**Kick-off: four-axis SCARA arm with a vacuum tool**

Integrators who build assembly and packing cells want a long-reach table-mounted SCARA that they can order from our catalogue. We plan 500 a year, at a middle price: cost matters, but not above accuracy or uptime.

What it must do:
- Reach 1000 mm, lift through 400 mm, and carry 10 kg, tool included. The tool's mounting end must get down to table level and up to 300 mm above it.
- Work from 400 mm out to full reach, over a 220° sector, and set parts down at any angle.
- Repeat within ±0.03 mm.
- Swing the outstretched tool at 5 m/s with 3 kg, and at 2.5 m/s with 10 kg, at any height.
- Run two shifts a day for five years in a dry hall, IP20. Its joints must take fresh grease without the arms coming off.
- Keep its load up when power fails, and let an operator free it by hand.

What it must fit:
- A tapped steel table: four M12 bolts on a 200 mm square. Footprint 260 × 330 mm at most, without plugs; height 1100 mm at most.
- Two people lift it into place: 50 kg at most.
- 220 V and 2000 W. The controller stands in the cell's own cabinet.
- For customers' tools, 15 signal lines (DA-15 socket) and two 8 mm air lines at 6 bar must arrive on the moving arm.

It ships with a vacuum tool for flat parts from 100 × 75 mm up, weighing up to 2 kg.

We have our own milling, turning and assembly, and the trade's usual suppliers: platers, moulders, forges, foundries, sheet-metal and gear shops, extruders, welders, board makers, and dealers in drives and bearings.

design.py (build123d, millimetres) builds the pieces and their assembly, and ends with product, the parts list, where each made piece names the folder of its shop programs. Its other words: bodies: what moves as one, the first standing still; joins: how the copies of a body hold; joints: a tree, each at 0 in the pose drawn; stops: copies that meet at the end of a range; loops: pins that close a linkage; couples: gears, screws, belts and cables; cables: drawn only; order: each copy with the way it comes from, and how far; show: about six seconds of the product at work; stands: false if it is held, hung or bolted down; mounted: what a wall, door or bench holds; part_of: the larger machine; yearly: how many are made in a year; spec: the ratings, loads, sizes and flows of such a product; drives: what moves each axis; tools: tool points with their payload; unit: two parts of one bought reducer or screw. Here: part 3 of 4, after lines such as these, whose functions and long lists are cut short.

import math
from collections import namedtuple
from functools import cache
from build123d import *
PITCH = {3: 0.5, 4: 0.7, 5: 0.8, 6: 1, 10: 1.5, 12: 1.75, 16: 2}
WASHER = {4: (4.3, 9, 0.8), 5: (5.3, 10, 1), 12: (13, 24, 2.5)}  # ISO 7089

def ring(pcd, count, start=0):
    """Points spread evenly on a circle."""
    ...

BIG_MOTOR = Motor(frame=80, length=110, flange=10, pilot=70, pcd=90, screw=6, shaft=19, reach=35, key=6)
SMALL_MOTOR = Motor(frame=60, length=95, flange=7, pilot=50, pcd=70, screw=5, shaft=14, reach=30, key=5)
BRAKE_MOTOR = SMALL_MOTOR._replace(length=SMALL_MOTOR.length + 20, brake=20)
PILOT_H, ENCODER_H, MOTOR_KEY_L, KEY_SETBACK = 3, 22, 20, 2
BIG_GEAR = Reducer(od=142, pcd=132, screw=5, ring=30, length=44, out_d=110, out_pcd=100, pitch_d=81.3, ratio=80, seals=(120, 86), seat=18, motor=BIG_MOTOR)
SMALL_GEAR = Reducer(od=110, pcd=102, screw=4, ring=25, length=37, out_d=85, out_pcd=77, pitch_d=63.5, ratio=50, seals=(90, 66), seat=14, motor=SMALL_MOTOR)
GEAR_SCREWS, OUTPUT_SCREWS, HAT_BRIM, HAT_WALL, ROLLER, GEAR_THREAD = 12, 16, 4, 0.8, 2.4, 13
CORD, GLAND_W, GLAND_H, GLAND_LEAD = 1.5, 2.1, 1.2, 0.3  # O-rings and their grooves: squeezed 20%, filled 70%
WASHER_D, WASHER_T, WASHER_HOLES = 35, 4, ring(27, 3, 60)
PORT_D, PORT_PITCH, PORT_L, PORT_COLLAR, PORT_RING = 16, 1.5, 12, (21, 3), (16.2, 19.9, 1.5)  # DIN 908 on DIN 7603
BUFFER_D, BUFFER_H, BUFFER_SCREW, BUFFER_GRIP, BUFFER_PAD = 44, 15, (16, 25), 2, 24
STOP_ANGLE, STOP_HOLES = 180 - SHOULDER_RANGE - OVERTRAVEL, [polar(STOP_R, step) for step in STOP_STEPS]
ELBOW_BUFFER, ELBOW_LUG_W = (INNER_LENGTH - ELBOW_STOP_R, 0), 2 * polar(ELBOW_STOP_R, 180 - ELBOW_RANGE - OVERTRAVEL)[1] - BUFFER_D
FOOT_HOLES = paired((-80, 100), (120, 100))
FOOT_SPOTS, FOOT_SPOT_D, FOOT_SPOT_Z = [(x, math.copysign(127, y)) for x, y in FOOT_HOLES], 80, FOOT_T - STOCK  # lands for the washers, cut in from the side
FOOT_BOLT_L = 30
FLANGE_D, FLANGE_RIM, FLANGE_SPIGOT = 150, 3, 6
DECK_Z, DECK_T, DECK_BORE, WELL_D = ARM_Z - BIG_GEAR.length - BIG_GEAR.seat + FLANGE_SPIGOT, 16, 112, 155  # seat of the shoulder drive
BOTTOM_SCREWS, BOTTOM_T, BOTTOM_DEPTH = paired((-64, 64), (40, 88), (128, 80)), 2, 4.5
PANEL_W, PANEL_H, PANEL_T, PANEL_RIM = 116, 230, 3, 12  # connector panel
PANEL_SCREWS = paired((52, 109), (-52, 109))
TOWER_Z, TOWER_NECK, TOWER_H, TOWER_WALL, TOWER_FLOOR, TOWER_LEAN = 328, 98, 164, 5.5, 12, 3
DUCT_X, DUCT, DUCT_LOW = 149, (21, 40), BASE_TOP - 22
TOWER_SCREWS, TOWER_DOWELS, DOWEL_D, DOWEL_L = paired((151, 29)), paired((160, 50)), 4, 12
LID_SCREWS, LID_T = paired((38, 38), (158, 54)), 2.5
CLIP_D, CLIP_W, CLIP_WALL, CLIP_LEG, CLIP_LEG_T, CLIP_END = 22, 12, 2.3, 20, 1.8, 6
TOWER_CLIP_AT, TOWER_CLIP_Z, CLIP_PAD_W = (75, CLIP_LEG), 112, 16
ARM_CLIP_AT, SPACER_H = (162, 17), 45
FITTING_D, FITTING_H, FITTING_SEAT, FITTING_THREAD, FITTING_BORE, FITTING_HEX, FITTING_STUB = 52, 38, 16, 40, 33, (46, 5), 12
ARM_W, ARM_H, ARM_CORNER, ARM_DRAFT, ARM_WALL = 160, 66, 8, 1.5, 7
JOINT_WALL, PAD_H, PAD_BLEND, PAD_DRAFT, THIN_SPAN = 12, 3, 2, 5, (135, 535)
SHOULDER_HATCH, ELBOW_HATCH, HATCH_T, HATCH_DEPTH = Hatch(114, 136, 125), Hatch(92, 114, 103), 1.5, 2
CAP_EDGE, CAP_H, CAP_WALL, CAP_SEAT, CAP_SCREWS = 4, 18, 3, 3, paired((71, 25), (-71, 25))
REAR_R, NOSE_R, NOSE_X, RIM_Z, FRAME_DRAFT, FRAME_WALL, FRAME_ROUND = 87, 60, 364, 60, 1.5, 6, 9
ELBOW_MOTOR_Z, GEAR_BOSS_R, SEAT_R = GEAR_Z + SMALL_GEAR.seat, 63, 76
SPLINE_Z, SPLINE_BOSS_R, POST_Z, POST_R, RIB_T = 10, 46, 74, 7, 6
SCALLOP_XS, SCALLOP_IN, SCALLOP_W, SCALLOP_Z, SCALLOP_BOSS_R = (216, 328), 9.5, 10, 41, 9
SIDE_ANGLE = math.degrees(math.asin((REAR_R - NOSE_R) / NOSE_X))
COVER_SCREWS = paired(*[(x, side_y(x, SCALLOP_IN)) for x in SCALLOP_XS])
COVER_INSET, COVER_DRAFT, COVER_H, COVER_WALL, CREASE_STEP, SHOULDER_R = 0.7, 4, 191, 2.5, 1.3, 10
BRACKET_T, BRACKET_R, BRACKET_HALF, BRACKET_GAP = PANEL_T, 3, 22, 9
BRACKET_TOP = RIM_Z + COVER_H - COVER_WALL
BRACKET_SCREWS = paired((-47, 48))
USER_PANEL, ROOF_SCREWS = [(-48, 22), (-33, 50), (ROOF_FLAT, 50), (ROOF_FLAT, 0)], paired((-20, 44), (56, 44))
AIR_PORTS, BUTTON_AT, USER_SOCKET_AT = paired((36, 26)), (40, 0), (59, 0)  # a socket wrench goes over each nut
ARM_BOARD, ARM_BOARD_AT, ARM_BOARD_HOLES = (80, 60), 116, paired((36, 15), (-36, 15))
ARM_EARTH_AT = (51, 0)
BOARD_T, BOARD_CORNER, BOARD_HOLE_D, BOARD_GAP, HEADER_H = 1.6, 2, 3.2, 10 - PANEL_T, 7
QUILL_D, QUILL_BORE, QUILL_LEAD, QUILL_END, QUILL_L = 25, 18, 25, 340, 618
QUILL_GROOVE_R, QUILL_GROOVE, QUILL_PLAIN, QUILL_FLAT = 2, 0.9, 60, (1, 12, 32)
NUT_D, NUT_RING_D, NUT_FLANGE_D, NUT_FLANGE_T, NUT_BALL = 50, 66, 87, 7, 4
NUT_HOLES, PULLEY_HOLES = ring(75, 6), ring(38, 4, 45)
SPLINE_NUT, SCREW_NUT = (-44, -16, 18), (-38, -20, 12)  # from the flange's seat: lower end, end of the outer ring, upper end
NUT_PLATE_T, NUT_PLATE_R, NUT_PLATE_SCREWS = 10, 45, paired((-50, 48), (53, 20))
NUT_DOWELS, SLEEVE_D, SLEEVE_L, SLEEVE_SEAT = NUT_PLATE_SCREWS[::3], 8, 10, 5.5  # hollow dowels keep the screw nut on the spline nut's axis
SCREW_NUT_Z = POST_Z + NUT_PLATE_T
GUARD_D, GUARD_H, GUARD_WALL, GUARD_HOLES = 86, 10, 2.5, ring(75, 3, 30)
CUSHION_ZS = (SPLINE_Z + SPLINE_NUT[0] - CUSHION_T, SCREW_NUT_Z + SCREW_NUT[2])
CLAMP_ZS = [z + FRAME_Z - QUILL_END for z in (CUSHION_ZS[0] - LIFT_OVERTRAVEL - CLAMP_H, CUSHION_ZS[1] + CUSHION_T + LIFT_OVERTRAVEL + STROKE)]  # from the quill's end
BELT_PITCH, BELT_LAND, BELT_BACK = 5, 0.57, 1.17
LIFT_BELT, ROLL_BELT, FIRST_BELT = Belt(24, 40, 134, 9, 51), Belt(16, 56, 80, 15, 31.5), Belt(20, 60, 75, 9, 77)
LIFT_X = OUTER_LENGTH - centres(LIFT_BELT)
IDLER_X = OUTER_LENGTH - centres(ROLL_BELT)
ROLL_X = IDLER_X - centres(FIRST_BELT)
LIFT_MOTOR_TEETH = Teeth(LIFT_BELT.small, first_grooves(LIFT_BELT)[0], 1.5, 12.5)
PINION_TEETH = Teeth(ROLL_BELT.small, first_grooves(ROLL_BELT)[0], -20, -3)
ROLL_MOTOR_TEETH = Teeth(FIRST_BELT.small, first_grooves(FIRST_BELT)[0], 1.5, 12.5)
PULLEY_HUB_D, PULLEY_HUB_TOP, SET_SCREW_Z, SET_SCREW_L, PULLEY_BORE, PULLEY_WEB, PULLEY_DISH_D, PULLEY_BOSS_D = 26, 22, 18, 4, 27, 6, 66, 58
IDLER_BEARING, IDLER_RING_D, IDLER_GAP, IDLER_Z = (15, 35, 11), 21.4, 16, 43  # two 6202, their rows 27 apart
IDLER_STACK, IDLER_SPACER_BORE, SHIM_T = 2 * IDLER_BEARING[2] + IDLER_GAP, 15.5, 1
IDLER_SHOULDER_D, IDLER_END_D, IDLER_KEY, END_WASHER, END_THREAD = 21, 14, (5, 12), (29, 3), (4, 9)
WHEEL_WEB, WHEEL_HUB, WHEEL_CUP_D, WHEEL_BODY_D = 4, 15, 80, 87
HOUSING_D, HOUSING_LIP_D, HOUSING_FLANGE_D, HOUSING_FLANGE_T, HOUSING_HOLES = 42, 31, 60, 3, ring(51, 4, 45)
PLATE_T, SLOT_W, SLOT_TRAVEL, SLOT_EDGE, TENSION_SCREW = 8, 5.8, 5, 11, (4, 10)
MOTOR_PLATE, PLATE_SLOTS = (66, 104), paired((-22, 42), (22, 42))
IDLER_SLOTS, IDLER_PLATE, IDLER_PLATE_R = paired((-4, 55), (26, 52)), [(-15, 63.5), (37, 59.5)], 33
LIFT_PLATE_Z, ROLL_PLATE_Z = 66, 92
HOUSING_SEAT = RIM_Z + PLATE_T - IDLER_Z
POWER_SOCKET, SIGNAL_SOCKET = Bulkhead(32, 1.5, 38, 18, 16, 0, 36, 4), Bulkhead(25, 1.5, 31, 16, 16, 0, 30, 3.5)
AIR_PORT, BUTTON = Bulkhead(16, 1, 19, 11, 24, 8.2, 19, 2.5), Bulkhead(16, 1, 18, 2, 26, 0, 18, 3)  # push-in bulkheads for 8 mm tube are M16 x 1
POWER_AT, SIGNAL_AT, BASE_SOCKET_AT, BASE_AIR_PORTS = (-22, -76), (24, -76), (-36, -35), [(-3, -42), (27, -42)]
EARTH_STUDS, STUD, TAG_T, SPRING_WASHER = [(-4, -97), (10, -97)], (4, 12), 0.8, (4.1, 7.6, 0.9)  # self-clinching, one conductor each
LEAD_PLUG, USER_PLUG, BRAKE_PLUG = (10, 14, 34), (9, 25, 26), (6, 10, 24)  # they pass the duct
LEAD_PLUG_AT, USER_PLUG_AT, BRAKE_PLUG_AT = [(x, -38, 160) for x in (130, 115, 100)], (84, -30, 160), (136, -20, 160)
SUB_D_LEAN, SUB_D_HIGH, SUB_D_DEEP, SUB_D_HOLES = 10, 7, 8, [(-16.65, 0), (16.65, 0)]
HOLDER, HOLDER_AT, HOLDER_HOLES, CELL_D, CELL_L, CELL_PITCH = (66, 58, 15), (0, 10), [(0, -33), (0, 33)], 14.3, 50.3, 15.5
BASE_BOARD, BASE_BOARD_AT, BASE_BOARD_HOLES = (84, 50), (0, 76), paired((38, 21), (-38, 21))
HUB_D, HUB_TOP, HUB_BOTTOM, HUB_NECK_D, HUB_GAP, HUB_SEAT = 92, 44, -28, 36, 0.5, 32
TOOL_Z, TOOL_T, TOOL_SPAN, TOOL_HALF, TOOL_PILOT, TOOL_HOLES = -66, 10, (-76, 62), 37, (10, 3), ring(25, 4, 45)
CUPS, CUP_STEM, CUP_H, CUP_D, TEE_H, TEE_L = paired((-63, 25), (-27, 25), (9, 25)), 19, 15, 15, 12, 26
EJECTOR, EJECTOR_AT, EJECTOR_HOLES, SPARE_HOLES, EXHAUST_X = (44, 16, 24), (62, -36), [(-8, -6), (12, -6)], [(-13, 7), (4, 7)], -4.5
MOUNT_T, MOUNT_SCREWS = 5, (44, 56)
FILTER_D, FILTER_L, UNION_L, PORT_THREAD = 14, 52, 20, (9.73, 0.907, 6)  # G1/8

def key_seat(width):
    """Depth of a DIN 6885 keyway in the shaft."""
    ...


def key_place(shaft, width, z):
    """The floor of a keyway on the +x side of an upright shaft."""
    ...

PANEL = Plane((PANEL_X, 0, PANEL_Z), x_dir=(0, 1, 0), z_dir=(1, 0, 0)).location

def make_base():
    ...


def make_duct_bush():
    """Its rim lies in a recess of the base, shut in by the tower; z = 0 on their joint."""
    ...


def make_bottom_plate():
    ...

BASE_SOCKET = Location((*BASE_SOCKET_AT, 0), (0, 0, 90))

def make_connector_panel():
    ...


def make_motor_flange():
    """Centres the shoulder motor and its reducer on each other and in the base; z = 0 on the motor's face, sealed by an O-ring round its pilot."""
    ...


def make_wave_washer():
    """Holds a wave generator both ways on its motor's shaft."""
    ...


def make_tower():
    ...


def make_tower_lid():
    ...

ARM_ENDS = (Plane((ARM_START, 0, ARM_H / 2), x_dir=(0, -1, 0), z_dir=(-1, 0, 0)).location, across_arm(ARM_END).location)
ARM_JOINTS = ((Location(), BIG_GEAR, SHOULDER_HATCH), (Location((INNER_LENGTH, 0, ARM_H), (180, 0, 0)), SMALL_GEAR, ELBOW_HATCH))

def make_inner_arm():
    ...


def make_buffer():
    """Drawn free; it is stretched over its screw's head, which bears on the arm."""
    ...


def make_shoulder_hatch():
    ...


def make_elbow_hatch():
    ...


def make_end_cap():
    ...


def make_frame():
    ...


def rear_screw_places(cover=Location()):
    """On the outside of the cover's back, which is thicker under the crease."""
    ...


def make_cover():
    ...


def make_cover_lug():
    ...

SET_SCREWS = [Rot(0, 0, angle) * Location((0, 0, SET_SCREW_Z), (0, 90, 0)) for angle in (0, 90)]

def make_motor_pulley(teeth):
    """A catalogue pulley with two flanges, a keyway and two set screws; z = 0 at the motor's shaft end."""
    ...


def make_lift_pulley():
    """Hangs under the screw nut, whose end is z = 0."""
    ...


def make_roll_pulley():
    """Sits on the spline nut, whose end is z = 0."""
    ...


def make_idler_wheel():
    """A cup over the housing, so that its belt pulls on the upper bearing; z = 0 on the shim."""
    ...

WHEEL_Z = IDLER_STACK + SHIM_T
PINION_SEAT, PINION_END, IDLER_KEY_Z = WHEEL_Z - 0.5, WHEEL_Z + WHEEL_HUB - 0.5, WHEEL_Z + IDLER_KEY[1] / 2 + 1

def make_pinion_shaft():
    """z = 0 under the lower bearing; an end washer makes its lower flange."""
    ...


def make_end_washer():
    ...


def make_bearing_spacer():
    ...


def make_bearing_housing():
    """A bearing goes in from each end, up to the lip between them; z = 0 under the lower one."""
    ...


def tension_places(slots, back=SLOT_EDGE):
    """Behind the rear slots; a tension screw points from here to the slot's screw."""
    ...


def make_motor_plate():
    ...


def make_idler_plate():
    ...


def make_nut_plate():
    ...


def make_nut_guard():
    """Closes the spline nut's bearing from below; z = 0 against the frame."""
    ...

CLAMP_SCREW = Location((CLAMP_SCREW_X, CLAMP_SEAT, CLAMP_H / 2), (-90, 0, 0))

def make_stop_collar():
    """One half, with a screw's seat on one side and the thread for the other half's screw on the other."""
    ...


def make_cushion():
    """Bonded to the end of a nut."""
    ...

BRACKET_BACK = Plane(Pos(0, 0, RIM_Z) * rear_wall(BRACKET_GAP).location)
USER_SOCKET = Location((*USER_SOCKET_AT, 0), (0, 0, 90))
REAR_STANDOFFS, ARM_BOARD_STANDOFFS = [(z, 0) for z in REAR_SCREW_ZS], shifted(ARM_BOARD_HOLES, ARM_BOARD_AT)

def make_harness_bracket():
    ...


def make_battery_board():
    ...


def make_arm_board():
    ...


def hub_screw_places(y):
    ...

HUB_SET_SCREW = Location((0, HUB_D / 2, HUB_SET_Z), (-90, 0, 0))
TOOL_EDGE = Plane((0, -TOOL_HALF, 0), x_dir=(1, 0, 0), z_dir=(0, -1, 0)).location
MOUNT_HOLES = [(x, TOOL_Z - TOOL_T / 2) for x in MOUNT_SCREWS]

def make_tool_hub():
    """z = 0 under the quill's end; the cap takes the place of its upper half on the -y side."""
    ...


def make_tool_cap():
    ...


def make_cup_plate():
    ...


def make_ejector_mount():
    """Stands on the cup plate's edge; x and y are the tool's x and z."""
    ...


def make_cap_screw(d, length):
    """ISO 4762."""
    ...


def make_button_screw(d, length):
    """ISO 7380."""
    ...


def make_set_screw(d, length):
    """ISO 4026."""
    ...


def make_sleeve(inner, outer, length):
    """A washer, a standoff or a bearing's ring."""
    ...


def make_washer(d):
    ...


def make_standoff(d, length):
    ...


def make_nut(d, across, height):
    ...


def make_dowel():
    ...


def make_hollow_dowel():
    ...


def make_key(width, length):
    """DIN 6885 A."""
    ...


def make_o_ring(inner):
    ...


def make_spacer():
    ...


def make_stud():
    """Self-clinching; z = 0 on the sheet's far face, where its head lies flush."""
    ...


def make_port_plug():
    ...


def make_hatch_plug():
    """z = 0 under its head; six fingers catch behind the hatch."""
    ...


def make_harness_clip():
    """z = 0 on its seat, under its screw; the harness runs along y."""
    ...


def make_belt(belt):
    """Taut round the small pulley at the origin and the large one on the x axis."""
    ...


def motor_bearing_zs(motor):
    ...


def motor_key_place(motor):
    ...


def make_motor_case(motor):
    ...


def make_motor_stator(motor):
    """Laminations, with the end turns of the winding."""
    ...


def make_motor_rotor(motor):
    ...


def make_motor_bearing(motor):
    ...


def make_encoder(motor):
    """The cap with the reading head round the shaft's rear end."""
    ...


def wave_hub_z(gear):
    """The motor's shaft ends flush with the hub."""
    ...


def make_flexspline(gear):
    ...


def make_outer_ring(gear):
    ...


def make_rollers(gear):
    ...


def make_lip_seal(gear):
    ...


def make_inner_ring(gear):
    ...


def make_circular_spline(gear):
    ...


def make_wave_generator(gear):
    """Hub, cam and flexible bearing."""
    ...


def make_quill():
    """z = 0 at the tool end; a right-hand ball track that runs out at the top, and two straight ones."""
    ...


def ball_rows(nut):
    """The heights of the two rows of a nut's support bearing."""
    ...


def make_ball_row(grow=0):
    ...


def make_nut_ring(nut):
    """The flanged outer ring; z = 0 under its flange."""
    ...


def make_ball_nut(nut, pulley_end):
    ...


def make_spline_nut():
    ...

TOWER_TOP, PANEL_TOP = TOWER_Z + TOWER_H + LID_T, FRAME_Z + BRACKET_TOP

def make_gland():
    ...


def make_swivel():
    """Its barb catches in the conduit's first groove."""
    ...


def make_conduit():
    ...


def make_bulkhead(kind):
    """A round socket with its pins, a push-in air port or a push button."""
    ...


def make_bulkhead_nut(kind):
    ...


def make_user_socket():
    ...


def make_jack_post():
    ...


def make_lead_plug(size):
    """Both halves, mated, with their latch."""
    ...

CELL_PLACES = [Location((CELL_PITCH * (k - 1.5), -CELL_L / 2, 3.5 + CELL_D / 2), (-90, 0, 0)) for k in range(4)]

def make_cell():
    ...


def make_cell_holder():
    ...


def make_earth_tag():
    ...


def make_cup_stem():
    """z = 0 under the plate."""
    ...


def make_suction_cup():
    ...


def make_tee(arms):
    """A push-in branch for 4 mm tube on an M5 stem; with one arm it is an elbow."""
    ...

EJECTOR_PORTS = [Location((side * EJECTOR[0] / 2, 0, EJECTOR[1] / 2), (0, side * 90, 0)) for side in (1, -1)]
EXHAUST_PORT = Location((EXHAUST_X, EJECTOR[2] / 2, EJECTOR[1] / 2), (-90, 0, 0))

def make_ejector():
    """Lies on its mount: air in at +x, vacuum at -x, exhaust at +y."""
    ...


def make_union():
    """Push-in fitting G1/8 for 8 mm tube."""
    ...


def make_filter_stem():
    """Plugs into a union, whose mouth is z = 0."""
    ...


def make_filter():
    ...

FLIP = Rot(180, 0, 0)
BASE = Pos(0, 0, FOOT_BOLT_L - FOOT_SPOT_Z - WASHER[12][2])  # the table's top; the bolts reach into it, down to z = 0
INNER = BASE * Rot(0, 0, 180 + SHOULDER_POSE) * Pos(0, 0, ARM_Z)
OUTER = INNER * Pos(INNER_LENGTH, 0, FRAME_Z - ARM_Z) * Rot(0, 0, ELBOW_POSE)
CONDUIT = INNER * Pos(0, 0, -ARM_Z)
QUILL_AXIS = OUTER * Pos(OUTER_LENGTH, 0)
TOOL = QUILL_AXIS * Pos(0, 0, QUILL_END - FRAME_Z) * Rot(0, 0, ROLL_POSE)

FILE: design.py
SHOULDER_MOTOR, ELBOW_MOTOR = BASE * Pos(0, 0, DECK_Z - FLANGE_SPIGOT), OUTER * Pos(0, 0, ELBOW_MOTOR_Z) * FLIP
LIFT_MOTOR, ROLL_MOTOR = OUTER * Pos(LIFT_X, 0, LIFT_PLATE_Z + PLATE_T) * FLIP, OUTER * Pos(ROLL_X, 0, ROLL_PLATE_Z + PLATE_T) * FLIP
SHOULDER_GEAR, ELBOW_GEAR = SHOULDER_MOTOR * Pos(0, 0, BIG_GEAR.seat), ELBOW_MOTOR * Pos(0, 0, SMALL_GEAR.seat)
SHOULDER_PAD, ELBOW_PAD = (INNER * place for place, _, _ in ARM_JOINTS)
SHOULDER_OUT, ELBOW_OUT = SHOULDER_PAD * Pos(0, 0, -BIG_GEAR.length), ELBOW_PAD * Pos(0, 0, -SMALL_GEAR.length)
WAVE_WASHERS = [SHOULDER_GEAR * Pos(0, 0, wave_hub_z(BIG_GEAR)), ELBOW_GEAR * Pos(0, 0, wave_hub_z(SMALL_GEAR))]
LIFT_SHAFT, ROLL_SHAFT = (motor * Pos(0, 0, SMALL_MOTOR.reach) * FLIP for motor in (LIFT_MOTOR, ROLL_MOTOR))
LIFT_PLATE, ROLL_PLATE, IDLER_SEAT = OUTER * Pos(LIFT_X, 0, LIFT_PLATE_Z), OUTER * Pos(ROLL_X, 0, ROLL_PLATE_Z), OUTER * Pos(IDLER_X, 0, RIM_Z)
PLATES = [(LIFT_PLATE, PLATE_SLOTS), (IDLER_SEAT, IDLER_SLOTS), (ROLL_PLATE, PLATE_SLOTS)]
IDLER = OUTER * Pos(IDLER_X, 0, IDLER_Z)
IDLER_BEARINGS = [IDLER, IDLER * Pos(0, 0, IDLER_BEARING[2] + IDLER_GAP)]
IDLER_ENDS = [IDLER * Pos(0, 0, WHEEL_Z + WHEEL_HUB), IDLER * Pos(0, 0, PINION_TEETH.low) * FLIP]
BUFFERS = [INNER * Pos(*STOP_HOLES[0]) * FLIP, INNER * Pos(*ELBOW_BUFFER, ARM_H)]
PORTS = [pad * Pos(0, 0, JOINT_WALL) for pad in (SHOULDER_PAD, ELBOW_PAD)]
SPLINE, SCREW = QUILL_AXIS * Pos(0, 0, SPLINE_Z), QUILL_AXIS * Pos(0, 0, SCREW_NUT_Z)
ROLL_PULLEY, LIFT_PULLEY = SPLINE * Pos(0, 0, SPLINE_NUT[2]), SCREW * Pos(0, 0, SCREW_NUT[0])
COLLAR_HALVES = [TOOL * Location((0, 0, z), (0, 0, turn)) for z in CLAMP_ZS for turn in (90, -90)]
TOWER, COVER = BASE * Pos(0, 0, TOWER_Z), OUTER * Pos(0, 0, RIM_Z)
PANEL_OUT, PANEL_IN, USER = BASE * PANEL * Pos(0, 0, PANEL_T), BASE * PANEL * Rot(0, 180, 0), OUTER * Pos(0, 0, BRACKET_TOP)
HOLDER_SEAT, BATTERY_BOARD = PANEL_IN * Pos(*HOLDER_AT), PANEL_IN * Pos(*BASE_BOARD_AT, BOARD_GAP)
UPRIGHT = OUTER * BRACKET_BACK.location
ARM_BOARD_SEAT = UPRIGHT * Pos(ARM_BOARD_AT, 0, BRACKET_T + BOARD_GAP)
GLANDS = [(BASE * Pos(0, 0, TOWER_TOP), LID_T), (USER, BRACKET_T)]
EARTHS = [*[PANEL_IN * Location((-x, y, 0), (0, 0, turn)) for (x, y), turn in zip(EARTH_STUDS, (90, -90))], UPRIGHT * Location((*ARM_EARTH_AT, BRACKET_T), (0, 0, 90))]
CLIP_SPACER = UPRIGHT * Pos(*ARM_CLIP_AT, BRACKET_T)
CLIPS = [TOWER * Location((*TOWER_CLIP_AT, TOWER_CLIP_Z), (0, 0, 90)), CLIP_SPACER * Location((0, 0, SPACER_H), (0, 0, 90))]
USER_SOCKETS = [PANEL_OUT * BASE_SOCKET, USER * USER_SOCKET]
AIR_INLETS, AIR_OUTLETS = [PANEL_OUT * Pos(*at) for at in BASE_AIR_PORTS], [USER * Pos(*at) for at in AIR_PORTS]
MOUNT = TOOL * TOOL_EDGE
EJECTOR_SEAT = MOUNT * Pos(*EJECTOR_AT, MOUNT_T)
FILTER = EJECTOR_SEAT * EJECTOR_PORTS[1] * Pos(0, 0, UNION_L)


def on(place, points, z=0):
    return [place * Pos(x, y, z) for x, y in points]


def under(place, points, z=0):
    return [spot * FLIP for spot in on(place, points, z)]


def motor_screws(place, motor):
    return under(place, ring(motor.pcd, 4, 45), -motor.flange)


def slot_screws(lift):
    return [at for place, slots in PLATES for at in on(place, slots, PLATE_T + lift)]


def set_screw_places(shaft):
    """One bears on the key, and one on the shaft."""
    r = SMALL_MOTOR.shaft / 2
    return [shaft * at * Pos(0, 0, seat + SET_SCREW_L) for at, seat in zip(SET_SCREWS, (r - key_seat(SMALL_MOTOR.key) + SMALL_MOTOR.key, r))]


def nut_behind(place, kind):
    return place * Pos(0, 0, -PANEL_T - kind.nut_h)


if __name__ == "__main__":
    end_cap, wave_washer, motor_plate, cover_lug, collar, cushion = make_end_cap(), make_wave_washer(), make_motor_plate(), make_cover_lug(), make_stop_collar(), make_cushion()
    dowel, buffer, stud, cell, gland, swivel, user_socket = make_dowel(), make_buffer(), make_stud(), make_cell(), make_gland(), make_swivel(), make_user_socket()
    cup_stem, suction_cup, union, end_washer, port_plug = make_cup_stem(), make_suction_cup(), make_union(), make_end_washer(), make_port_plug()
    jack_post, earth_tag, harness_clip, lead_plug = make_jack_post(), make_earth_tag(), make_harness_clip(), make_lead_plug(LEAD_PLUG)
    assembly = Compound(children=[
        # Base
        BASE * make_base(),  # Base-1
        *[at * make_washer(12) for at in on(BASE, FOOT_HOLES, FOOT_SPOT_Z)],  # Foot washer
        *[at * make_cap_screw(12, FOOT_BOLT_L) for at in on(BASE, FOOT_HOLES, FOOT_SPOT_Z + WASHER[12][2])],  # Foot bolt
        BASE * Pos(0, 0, BOTTOM_DEPTH - BOTTOM_T) * make_bottom_plate(),  # Bottom plate-1
        *[at * make_button_screw(4, 8) for at in under(BASE, BOTTOM_SCREWS, BOTTOM_DEPTH - BOTTOM_T)],  # Bottom screw
        BASE * PANEL * make_connector_panel(),  # Connector panel-1
        *[at * make_washer(4) for at in on(PANEL_OUT, PANEL_SCREWS)],  # Panel washer
        *[at * make_cap_screw(4, 10) for at in on(PANEL_OUT, PANEL_SCREWS, WASHER[4][2])],  # Panel screw
        PANEL_OUT * Pos(*POWER_AT) * make_bulkhead(POWER_SOCKET),  # Power socket-1
        nut_behind(PANEL_OUT * Pos(*POWER_AT), POWER_SOCKET) * make_bulkhead_nut(POWER_SOCKET),  # Power socket nut-1
        PANEL_OUT * Pos(*SIGNAL_AT) * make_bulkhead(SIGNAL_SOCKET),  # Signal socket-1
        nut_behind(PANEL_OUT * Pos(*SIGNAL_AT), SIGNAL_SOCKET) * make_bulkhead_nut(SIGNAL_SOCKET),  # Signal socket nut-1
        *[at * make_bulkhead(AIR_PORT) for at in AIR_INLETS + AIR_OUTLETS],  # Air port
        *[nut_behind(at, AIR_PORT) * make_bulkhead_nut(AIR_PORT) for at in AIR_INLETS + AIR_OUTLETS],  # Air port nut
        *[at * user_socket for at in USER_SOCKETS],  # User socket
        *[at * jack_post for socket in USER_SOCKETS for at in on(socket, SUB_D_HOLES, 1)],  # User socket screw
        *[at * Pos(0, 0, -PANEL_T) * stud for at in EARTHS],  # Earth stud
        *[at * earth_tag for at in EARTHS],  # Earth tag
        *[at * Pos(0, 0, TAG_T) * make_sleeve(*SPRING_WASHER) for at in EARTHS],  # Earth washer
        *[at * Pos(0, 0, TAG_T + SPRING_WASHER[2]) * make_nut(4, 7, 3.2) for at in EARTHS],  # Earth nut

        *[BASE * Pos(*at) * lead_plug for at in LEAD_PLUG_AT],  # Motor lead plug
        BASE * Pos(*USER_PLUG_AT) * make_lead_plug(USER_PLUG),  # User lead plug-1
        BASE * Pos(*BRAKE_PLUG_AT) * make_lead_plug(BRAKE_PLUG),  # Brake lead plug-1
        HOLDER_SEAT * make_cell_holder(),  # Cell holder-1
        *[at * make_button_screw(3, 5) for at in on(HOLDER_SEAT, HOLDER_HOLES, 2)],  # Holder screw
        *[HOLDER_SEAT * at * cell for at in CELL_PLACES],  # Cell
        *[at * make_standoff(3, 10) for at in on(BATTERY_BOARD, BASE_BOARD_HOLES, -10) + on(ARM_BOARD_SEAT, ARM_BOARD_HOLES, -10)],  # Board standoff
        BATTERY_BOARD * make_battery_board(),  # Battery board-1
        *[at * make_button_screw(3, 6) for at in on(BATTERY_BOARD, BASE_BOARD_HOLES, BOARD_T) + on(ARM_BOARD_SEAT, ARM_BOARD_HOLES, BOARD_T)],  # Board screw
        # Shoulder drive
        SHOULDER_MOTOR * make_motor_flange(),  # Motor flange-1
        SHOULDER_MOTOR * make_motor_case(BIG_MOTOR),  # Shoulder motor case-1
        SHOULDER_MOTOR * make_motor_stator(BIG_MOTOR),  # Shoulder motor stator-1
        SHOULDER_MOTOR * make_motor_rotor(BIG_MOTOR),  # Shoulder motor rotor-1
        SHOULDER_MOTOR * make_encoder(BIG_MOTOR),  # Shoulder motor encoder-1
        *[SHOULDER_MOTOR * Pos(0, 0, z) * make_motor_bearing(BIG_MOTOR) for z in motor_bearing_zs(BIG_MOTOR)],  # Shoulder motor bearing
        SHOULDER_MOTOR * Pos(0, 0, GLAND_H / 2) * make_o_ring(BIG_MOTOR.pilot),  # Shoulder motor O-ring-1
        SHOULDER_MOTOR * motor_key_place(BIG_MOTOR) * make_key(BIG_MOTOR.key, MOTOR_KEY_L),  # Shoulder key-1
        *[at * make_cap_screw(6, 20) for at in motor_screws(SHOULDER_MOTOR, BIG_MOTOR)],  # Shoulder motor screw
        SHOULDER_GEAR * make_flexspline(BIG_GEAR),  # Shoulder flexspline-1
        SHOULDER_GEAR * make_outer_ring(BIG_GEAR),  # Shoulder bearing outer ring-1
        SHOULDER_GEAR * make_rollers(BIG_GEAR),  # Shoulder crossed rollers-1
        SHOULDER_GEAR * make_lip_seal(BIG_GEAR),  # Shoulder lip seal-1
        SHOULDER_OUT * make_inner_ring(BIG_GEAR),  # Shoulder bearing inner ring-1
        SHOULDER_OUT * make_circular_spline(BIG_GEAR),  # Shoulder circular spline-1
        SHOULDER_GEAR * make_wave_generator(BIG_GEAR),  # Shoulder wave generator-1
        SHOULDER_GEAR * Pos(0, 0, GLAND_H / 2) * make_o_ring(BIG_GEAR.seals[0]),  # Shoulder brim O-ring-1
        SHOULDER_PAD * Pos(0, 0, -GLAND_H / 2) * make_o_ring(BIG_GEAR.seals[1]),  # Shoulder output O-ring-1
        *[at * make_cap_screw(5, 55) for at in on(SHOULDER_GEAR, ring(BIG_GEAR.pcd, GEAR_SCREWS), BIG_GEAR.ring)],  # Shoulder ring screw
        *[at * make_cap_screw(5, 35) for at in on(SHOULDER_PAD, ring(BIG_GEAR.out_pcd, OUTPUT_SCREWS), JOINT_WALL)],  # Shoulder output screw
        *[at * wave_washer for at in WAVE_WASHERS],  # Wave generator washer
        *[at * Pos(0, 0, WASHER_T) * make_cap_screw(5, 12) for at in WAVE_WASHERS],  # Shaft screw
        *[at * make_cap_screw(3, 10) for washer in WAVE_WASHERS for at in on(washer, WASHER_HOLES, WASHER_T)],  # Washer screw
        # Tower and conduit
        TOWER * make_tower(),  # Tower-1
        TOWER * Pos(DUCT_X, 0) * make_duct_bush(),  # Duct bush-1
        *[at * dowel for at in on(TOWER, TOWER_DOWELS, -DOWEL_L / 2)],  # Tower dowel
        *[at * make_cap_screw(6, 25) for at in on(TOWER, TOWER_SCREWS, TOWER_FLOOR)],  # Tower screw
        TOWER * Pos(0, 0, TOWER_H) * make_tower_lid(),  # Tower lid-1
        *[at * make_button_screw(4, 10) for at in on(TOWER, LID_SCREWS, TOWER_H + LID_T)],  # Lid screw
        *[at * gland for at, _ in GLANDS],  # Conduit gland
        *[at * swivel for at, _ in GLANDS],  # Conduit swivel
        *[at * Pos(0, 0, -sheet - FITTING_HEX[1]) * make_nut(FITTING_THREAD, *FITTING_HEX) for at, sheet in GLANDS],  # Gland nut
        CONDUIT * make_conduit(),  # Conduit-1
        *[at * harness_clip for at in CLIPS],  # Harness clip
        *[at * Pos(0, 0, CLIP_LEG_T) * make_button_screw(5, 8) for at in CLIPS],  # Clip screw
        # Inner arm
        INNER * make_inner_arm(),  # Inner arm-1
        *[INNER * end * end_cap for end in ARM_ENDS],  # End cap
        *[at * make_cap_screw(4, 10) for end in ARM_ENDS for at in on(INNER * end, CAP_SCREWS, CAP_SEAT)],  # End cap screw
        SHOULDER_PAD * Pos(0, 0, ARM_H - HATCH_DEPTH) * make_shoulder_hatch(),  # Shoulder hatch-1
        SHOULDER_PAD * Pos(0, 0, ARM_H - HATCH_DEPTH + HATCH_T) * make_hatch_plug(),  # Hatch plug-1
        ELBOW_PAD * Pos(0, 0, ARM_H - HATCH_DEPTH) * make_elbow_hatch(),  # Elbow hatch-1
        *[at * make_button_screw(4, 8) for pad, _, hatch in ARM_JOINTS for at in on(INNER * pad, ring(hatch.pcd, 4, 45), ARM_H - HATCH_DEPTH + HATCH_T)],  # Hatch screw
        *[at * Pos(0, 0, BUFFER_SCREW[0] - BUFFER_H) * buffer for at in BUFFERS],  # Buffer
        *[at * make_cap_screw(*BUFFER_SCREW) for at in BUFFERS],  # Buffer screw
        *[at * make_sleeve(*PORT_RING) for at in PORTS],  # Port sealing ring
        *[at * Pos(0, 0, PORT_RING[2]) * port_plug for at in PORTS],  # Port plug
        # Elbow drive, and the motors of lift and roll
        OUTER * make_frame(),  # Frame-1
        ELBOW_MOTOR * make_motor_case(SMALL_MOTOR),  # Motor case-1
        ELBOW_MOTOR * make_motor_stator(SMALL_MOTOR),  # Motor stator-1
        ELBOW_MOTOR * make_motor_rotor(SMALL_MOTOR),  # Motor rotor-1
        ELBOW_MOTOR * make_encoder(SMALL_MOTOR),  # Motor encoder-1
        *[ELBOW_MOTOR * Pos(0, 0, z) * make_motor_bearing(SMALL_MOTOR) for z in motor_bearing_zs(SMALL_MOTOR)],  # Motor bearing
        LIFT_MOTOR * make_motor_case(BRAKE_MOTOR),  # Lift motor case-1
        LIFT_MOTOR * make_motor_stator(BRAKE_MOTOR),  # Lift motor stator-1
        LIFT_MOTOR * make_motor_rotor(BRAKE_MOTOR),  # Lift motor rotor-1
        LIFT_MOTOR * make_encoder(BRAKE_MOTOR),  # Lift motor encoder-1
        *[LIFT_MOTOR * Pos(0, 0, z) * make_motor_bearing(BRAKE_MOTOR) for z in motor_bearing_zs(BRAKE_MOTOR)],  # Lift motor bearing
        ROLL_MOTOR * make_motor_case(BRAKE_MOTOR),  # Roll motor case-1
        ROLL_MOTOR * make_motor_stator(BRAKE_MOTOR),  # Roll motor stator-1
        ROLL_MOTOR * make_motor_rotor(BRAKE_MOTOR),  # Roll motor rotor-1
        ROLL_MOTOR * make_encoder(BRAKE_MOTOR),  # Roll motor encoder-1
        *[ROLL_MOTOR * Pos(0, 0, z) * make_motor_bearing(BRAKE_MOTOR) for z in motor_bearing_zs(BRAKE_MOTOR)],  # Roll motor bearing
        ELBOW_MOTOR * Pos(0, 0, GLAND_H / 2) * make_o_ring(SMALL_MOTOR.pilot),  # Elbow motor O-ring-1
        *[at * motor_key_place(SMALL_MOTOR) * make_key(SMALL_MOTOR.key, MOTOR_KEY_L) for at in (ELBOW_MOTOR, LIFT_MOTOR, ROLL_MOTOR)],  # Motor key
        *[at * make_cap_screw(5, 14) for at in motor_screws(ELBOW_MOTOR, SMALL_MOTOR)],  # Elbow motor screw
        *[at * make_cap_screw(5, 14) for motor in (LIFT_MOTOR, ROLL_MOTOR) for at in motor_screws(motor, SMALL_MOTOR)],  # Motor screw
        ELBOW_GEAR * make_flexspline(SMALL_GEAR),  # Elbow flexspline-1
        ELBOW_GEAR * make_outer_ring(SMALL_GEAR),  # Elbow bearing outer ring-1
        ELBOW_GEAR * make_rollers(SMALL_GEAR),  # Elbow crossed rollers-1
        ELBOW_GEAR * make_lip_seal(SMALL_GEAR),  # Elbow lip seal-1
        ELBOW_OUT * make_inner_ring(SMALL_GEAR),  # Elbow bearing inner ring-1
        ELBOW_OUT * make_circular_spline(SMALL_GEAR),  # Elbow circular spline-1
        ELBOW_GEAR * make_wave_generator(SMALL_GEAR),  # Elbow wave generator-1
        ELBOW_GEAR * Pos(0, 0, GLAND_H / 2) * make_o_ring(SMALL_GEAR.seals[0]),  # Elbow brim O-ring-1
        ELBOW_PAD * Pos(0, 0, -GLAND_H / 2) * make_o_ring(SMALL_GEAR.seals[1]),  # Elbow output O-ring-1
        *[at * make_cap_screw(4, 35) for at in on(ELBOW_GEAR, ring(SMALL_GEAR.pcd, GEAR_SCREWS), SMALL_GEAR.ring)],  # Elbow ring screw
        *[at * make_cap_screw(4, 30) for at in on(ELBOW_PAD, ring(SMALL_GEAR.out_pcd, OUTPUT_SCREWS), JOINT_WALL)],  # Elbow output screw
        *[at * motor_plate for at in (LIFT_PLATE, ROLL_PLATE)],  # Motor plate
        *[at * make_washer(5) for at in slot_screws(0)],  # Slot washer
        *[at * make_cap_screw(5, 20) for at in slot_screws(WASHER[5][2])],  # Slot screw
        *[place * at * make_set_screw(*TENSION_SCREW) for place, slots in PLATES for at in tension_places(slots, 5 / 2 + TENSION_SCREW[1])],  # Tension screw
        *[at * make_set_screw(4, SET_SCREW_L) for shaft in (LIFT_SHAFT, ROLL_SHAFT) for at in set_screw_places(shaft)],  # Pulley set screw
        # Lift drive
        LIFT_SHAFT * make_motor_pulley(LIFT_MOTOR_TEETH),  # Lift motor pulley-1
        OUTER * Pos(LIFT_X, 0, LIFT_BELT.z) * make_belt(LIFT_BELT),  # Lift belt-1
        LIFT_PULLEY * make_lift_pulley(),  # Lift pulley-1
        # Roll drive
        ROLL_SHAFT * make_motor_pulley(ROLL_MOTOR_TEETH),  # Roll motor pulley-1
        OUTER * Pos(ROLL_X, 0, FIRST_BELT.z) * make_belt(FIRST_BELT),  # First roll belt-1
        IDLER_SEAT * make_idler_plate(),  # Idler plate-1
        IDLER * make_bearing_housing(),  # Bearing housing-1
        *[at * make_cap_screw(4, 10) for at in on(IDLER, HOUSING_HOLES, HOUSING_SEAT + HOUSING_FLANGE_T)],  # Housing screw
        *[at * make_sleeve(IDLER_RING_D + 0.6, *IDLER_BEARING[1:]) for at in IDLER_BEARINGS],  # Idler bearing outer ring
        *[at * make_sleeve(IDLER_BEARING[0], IDLER_RING_D, IDLER_BEARING[2]) for at in IDLER_BEARINGS],  # Idler bearing inner ring
        IDLER * make_pinion_shaft(),  # Pinion shaft-1
        IDLER * Pos(0, 0, IDLER_BEARING[2]) * make_bearing_spacer(),  # Bearing spacer-1
        IDLER * Pos(0, 0, IDLER_STACK) * make_sleeve(IDLER_BEARING[0] + 0.1, IDLER_SHOULDER_D, SHIM_T),  # Wheel shim-1
        IDLER * key_place(IDLER_END_D, IDLER_KEY[0], IDLER_KEY_Z) * make_key(*IDLER_KEY),  # Wheel key-1
        IDLER * Pos(0, 0, WHEEL_Z) * make_idler_wheel(),  # Idler wheel-1
        *[at * end_washer for at in IDLER_ENDS],  # End washer
        *[at * Pos(0, 0, END_WASHER[1]) * make_cap_screw(4, 10) for at in IDLER_ENDS],  # End screw
        OUTER * Pos(IDLER_X, 0, ROLL_BELT.z) * make_belt(ROLL_BELT),  # Second roll belt-1
        ROLL_PULLEY * make_roll_pulley(),  # Roll pulley-1
        # Quill
        TOOL * make_quill(),  # Quill-1
        SPLINE * make_nut_ring(SPLINE_NUT),  # Spline nut ring-1
        SPLINE * make_spline_nut(),  # Spline nut-1
        SCREW * make_nut_ring(SCREW_NUT),  # Screw nut ring-1
        SCREW * make_ball_nut(SCREW_NUT, -1),  # Screw nut-1
        *[SPLINE * Pos(0, 0, z) * make_ball_row() for z in ball_rows(SPLINE_NUT)],  # Spline nut ball bearing
        *[SCREW * Pos(0, 0, z) * make_ball_row() for z in ball_rows(SCREW_NUT)],  # Screw nut ball bearing
        *[at * make_cap_screw(4, 16) for seat in (SPLINE, SCREW) for at in on(seat, NUT_HOLES, NUT_FLANGE_T)],  # Nut ring screw
        *[at * make_button_screw(4, 12) for at in on(ROLL_PULLEY, PULLEY_HOLES, PULLEY_WEB) + under(LIFT_PULLEY, PULLEY_HOLES, -PULLEY_WEB)],  # Pulley screw
        QUILL_AXIS * Pos(0, 0, POST_Z) * make_nut_plate(),  # Nut plate-1
        *[at * make_hollow_dowel() for at in on(QUILL_AXIS, NUT_DOWELS, POST_Z - SLEEVE_L / 2)],  # Nut plate dowel
        *[at * make_cap_screw(5, 25) for at in on(SCREW, NUT_PLATE_SCREWS)],  # Nut plate screw
        QUILL_AXIS * make_nut_guard(),  # Nut guard-1
        *[at * make_button_screw(4, 16) for at in under(QUILL_AXIS, GUARD_HOLES, -GUARD_H)],  # Guard screw
        *[at * collar for at in COLLAR_HALVES],  # Stop collar
        *[at * CLAMP_SCREW * make_button_screw(4, 16) for at in COLLAR_HALVES],  # Collar screw
        *[QUILL_AXIS * Pos(0, 0, z) * cushion for z in CUSHION_ZS],  # Cushion
        # Harness bracket and cover
        OUTER * make_harness_bracket(),  # Harness bracket-1
        *[at * make_cap_screw(5, 12) for at in on(OUTER, BRACKET_SCREWS, ELBOW_MOTOR_Z + BRACKET_T)],  # Bracket screw
        *[at * make_standoff(4, BRACKET_T + BRACKET_GAP) for at in under(UPRIGHT, REAR_STANDOFFS, BRACKET_T)],  # Cover standoff
        CLIP_SPACER * make_spacer(),  # Spacer-1
        ARM_BOARD_SEAT * make_arm_board(),  # Arm board-1
        USER * Pos(*BUTTON_AT) * make_bulkhead(BUTTON),  # Brake release button-1
        nut_behind(USER * Pos(*BUTTON_AT), BUTTON) * make_bulkhead_nut(BUTTON),  # Button nut-1
        COVER * make_cover(),  # Cover-1
        *[COVER * Location((x, y, 0), (0, 0, SIDE_ANGLE if y < 0 else 180 - SIDE_ANGLE)) * cover_lug for x, y in COVER_SCREWS],  # Cover lug
        *[at * make_cap_screw(4, 30) for at in under(OUTER, COVER_SCREWS, SCALLOP_Z)],  # Lug screw
        *[at * make_button_screw(4, 10) for at in rear_screw_places(COVER)],  # Rear screw
        *[at * make_button_screw(3, 6) for at in on(COVER, ROOF_SCREWS, COVER_H)],  # Roof screw
        # Vacuum tool
        TOOL * make_tool_hub(),  # Tool hub-1
        TOOL * make_tool_cap(),  # Tool cap-1
        *[TOOL * at * make_cap_screw(6, 45) for at in hub_screw_places(-HUB_SEAT)],  # Tool clamp screw
        TOOL * HUB_SET_SCREW * Pos(0, 0, (QUILL_D - HUB_D) / 2 - QUILL_FLAT[0] + 30) * make_set_screw(6, 30),  # Tool set screw-1
        TOOL * make_cup_plate(),  # Cup plate-1
        *[at * make_cap_screw(4, 20) for at in under(TOOL, TOOL_HOLES, TOOL_Z - TOOL_T)],  # Cup plate screw
        *[at * cup_stem for at in on(TOOL, CUPS, TOOL_Z - TOOL_T)],  # Cup stem
        *[at * suction_cup for at in on(TOOL, CUPS, TOOL_Z - TOOL_T)],  # Suction cup
        TOOL * Pos(*CUPS[0], TOOL_Z) * make_tee(1),  # Cup elbow-1
        *[at * make_tee(2) for at in on(TOOL, CUPS[1:], TOOL_Z)],  # Cup tee
        MOUNT * make_ejector_mount(),  # Ejector mount-1
        *[at * make_cap_screw(4, 12) for at in on(MOUNT, MOUNT_HOLES, MOUNT_T)],  # Mount screw
        EJECTOR_SEAT * make_ejector(),  # Ejector-1
        *[at * make_cap_screw(3, 20) for at in on(EJECTOR_SEAT, EJECTOR_HOLES, EJECTOR[1])],  # Ejector screw
        EJECTOR_SEAT * EJECTOR_PORTS[0] * union,  # Supply union-1
        EJECTOR_SEAT * EXHAUST_PORT * union,  # Exhaust union-1
        EJECTOR_SEAT * EJECTOR_PORTS[1] * union,  # Vacuum union-1
        FILTER * make_filter_stem(),  # Filter stem-1
        FILTER * make_filter(),  # Filter-1
    ])


# ================================================================ Product
def point(place, x=0, y=0, z=0):
    return [round(v, 3) for v in (place * Pos(x, y, z)).position]


def way(place, x, y, z):
    return [round(v, 5) for v in (place * Pos(x, y, z)).position - place.position]


def copies(name, last, first=1):
    return [f"{name}-{k}" for k in range(first, last + 1)]


def single(*names, k=1):
    return [f"{name}-{k}" for name in names]


def made(folder, material, finish):
    return {"folder": folder, "material": material, "finish": finish}


def standard(name, bright=False):
    return {"bought": name, **({"finish": "zinc steel"} if bright else {})}


def bought(name, material, finish, grams, *threads):
    return {"bought": name, "material": material, "finish": finish, "grams": grams, **({"threads": list(threads)} if threads else {})}


def thread(male, d, start, end, at=(0, 0), pitch=None):
    return {"male": male, "d": d, "pitch": pitch or PITCH[d], "from": [*at, start], "to": [*at, end]}


def motor_pieces(prefix, motor, name, case, stator, rotor, bearing, encoder):
    return {f"{prefix} case": bought(name, "aluminium", "black paint", case),
            f"{prefix} stator": bought(name, "steel", "copper", stator),
            f"{prefix} rotor": bought(name, "steel", "bright steel", rotor, thread(False, 5, motor.reach, motor.reach - 10)),
            f"{prefix} bearing": bought(name, "steel", "bright steel", bearing),
            f"{prefix} encoder": bought(name, "plastic", "dark red plastic", encoder)}


def gear_pieces(prefix, gear, size, hat, outer, rollers, inner, spline, generator):
    name, end = f"strain wave reducer size {size}, ratio {gear.ratio}, top-hat unit with crossed roller bearing", wave_hub_z(gear)
    return {f"{prefix} flexspline": bought(name, "steel", "bright steel", hat),
            f"{prefix} bearing outer ring": bought(name, "steel", "blackened steel", outer),
            f"{prefix} crossed rollers": bought(name, "steel", "bright steel", rollers),
            f"{prefix} lip seal": bought(name, "rubber NBR", "black rubber", 4),
            f"{prefix} bearing inner ring": bought(name, "steel", "bright steel", inner,
                                                   *[thread(False, gear.screw, gear.ring, gear.ring - GEAR_THREAD, at) for at in ring(gear.out_pcd, OUTPUT_SCREWS)]),
            f"{prefix} circular spline": bought(name, "ductile iron", "bright steel", spline),
            f"{prefix} wave generator": bought(name, "steel", "bright steel", generator, *[thread(False, 3, end, end - 9, at) for at in WASHER_HOLES]),
            f"{prefix} brim O-ring": standard(f"ORING {gear.seals[0]}x{CORD}"),
            f"{prefix} output O-ring": standard(f"ORING {gear.seals[1]}x{CORD}")}


def bulkhead_pieces(piece, nut, kind, name, finish, grams):
    return {piece: bought(name, "brass", finish, grams, thread(True, kind.thread, 0, -min(kind.deep, 12), pitch=kind.pitch)),
            nut: bought(f"lock nut M{kind.thread} x {kind.pitch}", "brass", "nickel", round((0.866 * kind.nut ** 2 - 0.785 * kind.thread ** 2) * kind.nut_h * 0.0085),
                        thread(False, kind.thread, 0, kind.nut_h, pitch=kind.pitch))}


def belt_piece(belt):
    name = f"high-torque timing belt HTD 5M, 40 N a mm of width, {belt.width} wide, endless, {belt.teeth * BELT_PITCH} long, {belt.teeth} teeth"
    return {**bought(name, "rubber", "black rubber", round(belt.teeth * belt.width * 0.017)), "flexible": True}


def pulley_piece(teeth, grams):
    holes = [{"male": False, "d": 4, "pitch": PITCH[4], "from": point(at, z=PULLEY_HUB_D / 2), "to": point(at, z=SMALL_MOTOR.shaft / 2)} for at in SET_SCREWS]
    return bought(f"timing pulley HTD 5M, {teeth.count} teeth, for a 9 mm belt, two flanges, bore 14 with keyway", "aluminium", "aluminium", grams, *holes)


def key_piece(width, length):
    return bought(f"parallel key DIN6885 A {width} x {width} x {length}, steel C45", "steel C45", "bright steel", round(width * width * length * 0.0075, 1))


WHITE, BLUE = "#f2f3f2 paint", "#0a7fd0"
CAST, BAR, SHEET, STEEL = "aluminium A356", "aluminium 6061-T6", "steel DC01", "steel C45"
BALL_SCREW, BALL_SPLINE = "ball screw spline 25 x 25, hollow, ends machined, with rotary screw nut", "rotary ball spline nut 25 with support bearing and ball retainers, matched to its shaft"
BRAKED_SERVO, FITTING = "AC servo motor 400 W 220 V, 60 flange, with absolute encoder and 24 V holding brake 1.3 N m", "swivel conduit fitting NW 36, M40 x 1.5"
CUP, FILTER_UNIT = "bellows suction cup 15 mm on a long M5 stem", "in-line vacuum filter with its G1/8 union, 4 mm tube"
CELL_PACK = "encoder battery pack, 4 lithium cells ER14505 3.6 V in a holder, a plug each"
BRIGHT_SCREWS = ("Panel screw", "End cap screw", "Lug screw", "Tool clamp screw", "Cup plate screw", "Mount screw")

PIECES = {
    "Base": made("base", CAST, WHITE),
    "Tower": made("tower", CAST, WHITE),
    "Inner arm": made("inner_arm", CAST, WHITE),
    "Frame": made("frame", CAST, f"{BLUE} paint"),
    "Cover": made("cover", "ABS", "#f2f3f2 plastic"),
    "End cap": made("end_cap", "ABS", f"{BLUE} plastic"),
    "Duct bush": made("duct_bush", "TPE", "black rubber"),
    "Cover lug": made("cover_lug", "aluminium 6063-T6", "aluminium"),
    "Bottom plate": made("bottom_plate", SHEET, "zinc steel"),
    "Connector panel": made("connector_panel", SHEET, "zinc steel"),
    "Tower lid": made("tower_lid", SHEET, WHITE),
    "Shoulder hatch": made("shoulder_hatch", SHEET, WHITE),
    "Elbow hatch": made("elbow_hatch", SHEET, WHITE),
    "Harness bracket": made("harness_bracket", SHEET, "zinc steel"),
    "Motor flange": made("motor_flange", BAR, "aluminium"),
    "Wave generator washer": made("wave_washer", STEEL, "blackened steel"),
    "Motor plate": made("motor_plate", BAR, "aluminium"),
    "Idler plate": made("idler_plate", BAR, "aluminium"),
    "Buffer": made("buffer", "TPU", "black rubber"),
    "Nut plate": made("nut_plate", BAR, "aluminium"),
    "Bearing spacer": made("bearing_spacer", STEEL, "blackened steel"),
    "Lift pulley": made("lift_pulley", BAR, "aluminium"),
    "Idler wheel": made("idler_wheel", BAR, "aluminium"),
    "Pinion shaft": made("pinion_shaft", STEEL, "blackened steel"),
    "Roll pulley": made("roll_pulley", BAR, "aluminium"),
    "Bearing housing": made("bearing_housing", BAR, "aluminium"),
    "End washer": made("end_washer", STEEL, "blackened steel"),
    "Nut guard": made("nut_guard", "acetal (POM)", "dark grey plastic"),
    "Stop collar": made("stop_collar", STEEL, "nickel"),
    "Cushion": made("cushion", "rubber NBR", "grey rubber"),
    "Battery board": made("battery_board", "FR4", "green"),
    "Arm board": made("arm_board", "FR4", "green"),
    "Tool hub": made("tool_hub", BAR, "#1c1c1e paint"),
    "Tool cap": made("tool_cap", BAR, "#1c1c1e paint"),
    "Cup plate": made("cup_plate", BAR, "aluminium"),
    "Ejector mount": made("ejector_mount", "stainless steel 304", "stainless steel"),
    **motor_pieces("Shoulder motor", BIG_MOTOR, "AC servo motor 750 W 220 V, 80 flange, with shaft seal and absolute encoder", 560, 1100, 620, 50, 120),
    **motor_pieces("Motor", SMALL_MOTOR, "AC servo motor 400 W 220 V, 60 flange, with shaft seal and absolute encoder", 280, 520, 290, 25, 80),
    **motor_pieces("Lift motor", BRAKE_MOTOR, BRAKED_SERVO, 570, 520, 330, 25, 80),
    **motor_pieces("Roll motor", BRAKE_MOTOR, BRAKED_SERVO, 570, 520, 330, 25, 80),
    "Shoulder motor O-ring": standard(f"ORING {BIG_MOTOR.pilot}x{CORD}"), "Elbow motor O-ring": standard(f"ORING {SMALL_MOTOR.pilot}x{CORD}"),
    **gear_pieces("Shoulder", BIG_GEAR, 32, 250, 1020, 30, 700, 420, 410),
    **gear_pieces("Elbow", SMALL_GEAR, 25, 130, 480, 25, 330, 205, 230),
    "Quill": bought(BALL_SCREW, "steel", "chrome", 1120),
    "Screw nut": bought(BALL_SCREW, "steel", "bright steel", 560, *[thread(False, 4, SCREW_NUT[0], SCREW_NUT[0] + 9, at) for at in PULLEY_HOLES]),
    "Screw nut ring": bought(BALL_SCREW, "steel", "bright steel", 330),
    "Screw nut ball bearing": bought(BALL_SCREW, "steel", "bright steel", 12),
    "Spline nut ball bearing": bought(BALL_SPLINE, "steel", "bright steel", 12),
    "Spline nut": bought(BALL_SPLINE, "steel", "bright steel", 600, *[thread(False, 4, SPLINE_NUT[2], SPLINE_NUT[2] - 9, at) for at in PULLEY_HOLES]),
    "Spline nut ring": bought(BALL_SPLINE, "steel", "bright steel", 300),
    "Nut plate dowel": bought("hollow dowel, ground, 8 x 5.5 x 10", "steel", "bright steel", 2),
    "Lift motor pulley": pulley_piece(LIFT_MOTOR_TEETH, 42), "Roll motor pulley": pulley_piece(ROLL_MOTOR_TEETH, 30),
    "Lift belt": belt_piece(LIFT_BELT), "First roll belt": belt_piece(FIRST_BELT), "Second roll belt": belt_piece(ROLL_BELT),

    "Shoulder key": key_piece(BIG_MOTOR.key, MOTOR_KEY_L), "Motor key": key_piece(SMALL_MOTOR.key, MOTOR_KEY_L), "Wheel key": key_piece(*IDLER_KEY),
    "Idler bearing outer ring": standard("BEARING 6202"), "Idler bearing inner ring": standard("BEARING 6202"),
    "Wheel shim": bought("shim ring DIN 988, 15 x 21 x 1", "steel", "bright steel", 1.3),
    "Port plug": bought("screw plug DIN 908, M16 x 1.5", "steel", "zinc steel", 22, thread(True, PORT_D, 0, -PORT_L, pitch=PORT_PITCH)),
    "Hatch plug": {**bought("hole plug 25 mm, flat head 30, panel 0.8 to 3.2", "PA6", "#f2f3f2 plastic", 2), "flexible": True},
    "Port sealing ring": bought("sealing ring DIN 7603 A, 16 x 20 x 1.5", "copper", "copper", 1.4),
    "Spacer": bought(f"steel spacer pillar M5, {SPACER_H} long", "steel", "zinc steel", 19, thread(True, 5, 0, -8), thread(False, 5, SPACER_H, SPACER_H - 10)),
    "Harness clip": bought("P-clip DIN 3016, 22 x 12, rubber lined", "steel", "zinc steel", 10.5),
    "Motor lead plug": bought("in-line plug and socket, keyed and latching, 6 pins (three phases, earth, two for the screen), 600 V 9 A", "PA6", "#e9e7e2 plastic", 7),
    "Brake lead plug": bought("in-line plug and socket, keyed and latching, 3 pins, 250 V 5 A", "PA6", "black plastic", 2),
    "User lead plug": bought("in-line plug and socket, keyed and latching, 16 pins, 250 V 5 A", "PA6", "black plastic", 8),
    "Conduit": bought("corrugated polyamide conduit NW 36", "PA6", "#26272a plastic", 190),
    "Conduit gland": bought(FITTING, "PA6", "#3a3d42 plastic", 20, thread(True, FITTING_THREAD, 0, -FITTING_STUB, pitch=1.5)),
    "Conduit swivel": bought(FITTING, "PA6", "#3a3d42 plastic", 28),
    "Gland nut": bought("lock nut M40 x 1.5", "brass", "nickel", 22, thread(False, FITTING_THREAD, 0, FITTING_HEX[1], pitch=1.5)),
    **bulkhead_pieces("Power socket", "Power socket nut", POWER_SOCKET, "round panel socket M32, metal shell with screen clamp, 23 pins, 250 V 15 A", "nickel", 85),
    **bulkhead_pieces("Signal socket", "Signal socket nut", SIGNAL_SOCKET, "round panel socket M25, metal shell with screen clamp, 12 pins, 60 V 3 A", "nickel", 50),
    **bulkhead_pieces("Air port", "Air port nut", AIR_PORT, "push-in bulkhead union M16 x 1, 8 mm tube, 10 bar", "nickel", 28),
    **bulkhead_pieces("Brake release button", "Button nut", BUTTON, "panel push button 16 mm, momentary, 24 V 2 A", "nickel", 14),
    "User socket": bought("D-sub panel socket DA-15, 15 pins, 60 V 1 A", "steel", "nickel", 9),
    "User socket screw": bought("D-sub jack post, 4-40 UNC female on an M3 x 5 stem", "brass", "nickel", 1, thread(True, 3, 0, -5)),
    "Earth washer": bought("spring washer DIN 127 B, M4", "spring steel", "zinc steel", 0.2),
    "Earth tag": bought("ring terminal M4, 2.5 mm2", "copper", "tin", 0.6),
    "Cell holder": bought(CELL_PACK, "plastic", "black plastic", 22),
    "Cell": bought(CELL_PACK, "steel", "violet plastic", 18),
    "Cup stem": bought(CUP, "brass", "black paint", 7, thread(True, 5, 0, 4.5)),
    "Suction cup": {**bought(CUP, "rubber NBR", "black rubber", 0.6), "flexible": True},
    "Cup tee": bought("push-in branch tee M5, 4 mm tube", "plastic", "#2f6fb0 plastic", 5, thread(True, 5, 0, -4)),
    "Cup elbow": bought("push-in elbow M5, 4 mm tube", "plastic", "#2f6fb0 plastic", 4, thread(True, 5, 0, -4)),
    "Ejector": bought("vacuum ejector G1/8, nozzle 1.0, 6 bar", "aluminium", "aluminium", 40,
                      *[{"male": False, "d": PORT_THREAD[0], "pitch": PORT_THREAD[1], "from": point(port), "to": point(port, z=-PORT_THREAD[2] - 1)}
                        for port in (*EJECTOR_PORTS, EXHAUST_PORT)]),
    "Supply union": bought("push-in union G1/8 for 8 mm tube, 10 bar", "brass", "nickel", 16, thread(True, PORT_THREAD[0], 0, -PORT_THREAD[2], pitch=PORT_THREAD[1])),
    "Exhaust union": bought("brass union G1/8 for 8 mm tube", "brass", "brass", 16, thread(True, PORT_THREAD[0], 0, -PORT_THREAD[2], pitch=PORT_THREAD[1])),
    "Vacuum union": bought(FILTER_UNIT, "brass", "#1c3f8c plastic", 16, thread(True, PORT_THREAD[0], 0, -PORT_THREAD[2], pitch=PORT_THREAD[1])),
    "Filter stem": bought(FILTER_UNIT, "plastic", "#d8454f plastic", 3),
    "Filter": bought(FILTER_UNIT, "plastic", "#4a474c plastic", 8),
    "Foot bolt": {**standard(f"ISO4762 M12x{FOOT_BOLT_L}", True), "hosted": True},
    # All screws of the reducers, drives, stops and tool go in with medium threadlocker
    **{piece: standard(name, name.startswith("ISO7380") or piece in BRIGHT_SCREWS) for name, pieces in {
        "ISO4762 M3x10": ["Washer screw"], "ISO4762 M3x20": ["Ejector screw"],
        "ISO4762 M4x10": ["Panel screw", "End cap screw", "End screw", "Housing screw"], "ISO4762 M4x12": ["Mount screw"],
        "ISO4762 M4x16": ["Nut ring screw"], "ISO4762 M4x20": ["Cup plate screw"], "ISO4762 M4x30": ["Elbow output screw", "Lug screw"], "ISO4762 M4x35": ["Elbow ring screw"],
        "ISO4762 M5x12": ["Shaft screw", "Bracket screw"], "ISO4762 M5x14": ["Motor screw", "Elbow motor screw"], "ISO4762 M5x20": ["Slot screw"],
        "ISO4762 M5x25": ["Nut plate screw"], "ISO4762 M5x35": ["Shoulder output screw"], "ISO4762 M5x55": ["Shoulder ring screw"],
        "ISO4762 M6x20": ["Shoulder motor screw"], "ISO4762 M6x25": ["Tower screw"], "ISO4762 M6x45": ["Tool clamp screw"], "ISO4762 M16x25": ["Buffer screw"],
        "ISO7380 M3x5": ["Holder screw"], "ISO7380 M3x6": ["Board screw", "Roof screw"], "ISO7380 M4x8": ["Bottom screw", "Hatch screw"],
        "ISO7380 M4x10": ["Lid screw", "Rear screw"], "ISO7380 M4x12": ["Pulley screw"], "ISO7380 M4x16": ["Guard screw", "Collar screw"], "ISO7380 M5x8": ["Clip screw"],
        "ISO4026 M4x4": ["Pulley set screw"], "ISO4026 M4x10": ["Tension screw"], "ISO4026 M6x30": ["Tool set screw"], "ISO4032 M4": ["Earth nut"], "STUD M4x12": ["Earth stud"],
        "ISO7089 M4": ["Panel washer"], "ISO7089 M5": ["Slot washer"], "ISO7089 M12": ["Foot washer"], "ISO2338 4x12": ["Tower dowel"],
        "STANDOFF M3x10": ["Board standoff"], "STANDOFF M4x12": ["Cover standoff"]}.items() for piece in pieces},
}


def motor_fixed(prefix):
    return [*single(f"{prefix} case", f"{prefix} stator", f"{prefix} encoder"), *copies(f"{prefix} bearing", 2)]


def gear_fixed(prefix):
    return single(f"{prefix} flexspline", f"{prefix} bearing outer ring", f"{prefix} crossed rollers", f"{prefix} lip seal")


def gear_output(prefix):
    return single(f"{prefix} bearing inner ring", f"{prefix} circular spline")


def wave_fixing(k):
    return [*single("Wave generator washer", "Shaft screw", k=k), *copies("Washer screw", 3 * k, 3 * k - 2)]


BODIES = {
    "base": ["Base-1"],
    "shoulder rotor": [*single("Shoulder motor rotor", "Shoulder key", "Shoulder wave generator"), *wave_fixing(1)],
    "inner arm": [*single("Inner arm", "Shoulder hatch", "Hatch plug", "Elbow hatch", "Shoulder output O-ring", "Elbow output O-ring"), *gear_output("Shoulder"), *gear_output("Elbow"),
                  *copies("End cap", 2), *copies("End cap screw", 8), *copies("Hatch screw", 8), *copies("Buffer", 2), *copies("Buffer screw", 2), *copies("Port plug", 2),
                  *copies("Port sealing ring", 2), *copies("Shoulder output screw", OUTPUT_SCREWS), *copies("Elbow output screw", OUTPUT_SCREWS)],
    "conduit": ["Conduit-1", *copies("Conduit swivel", 2)],
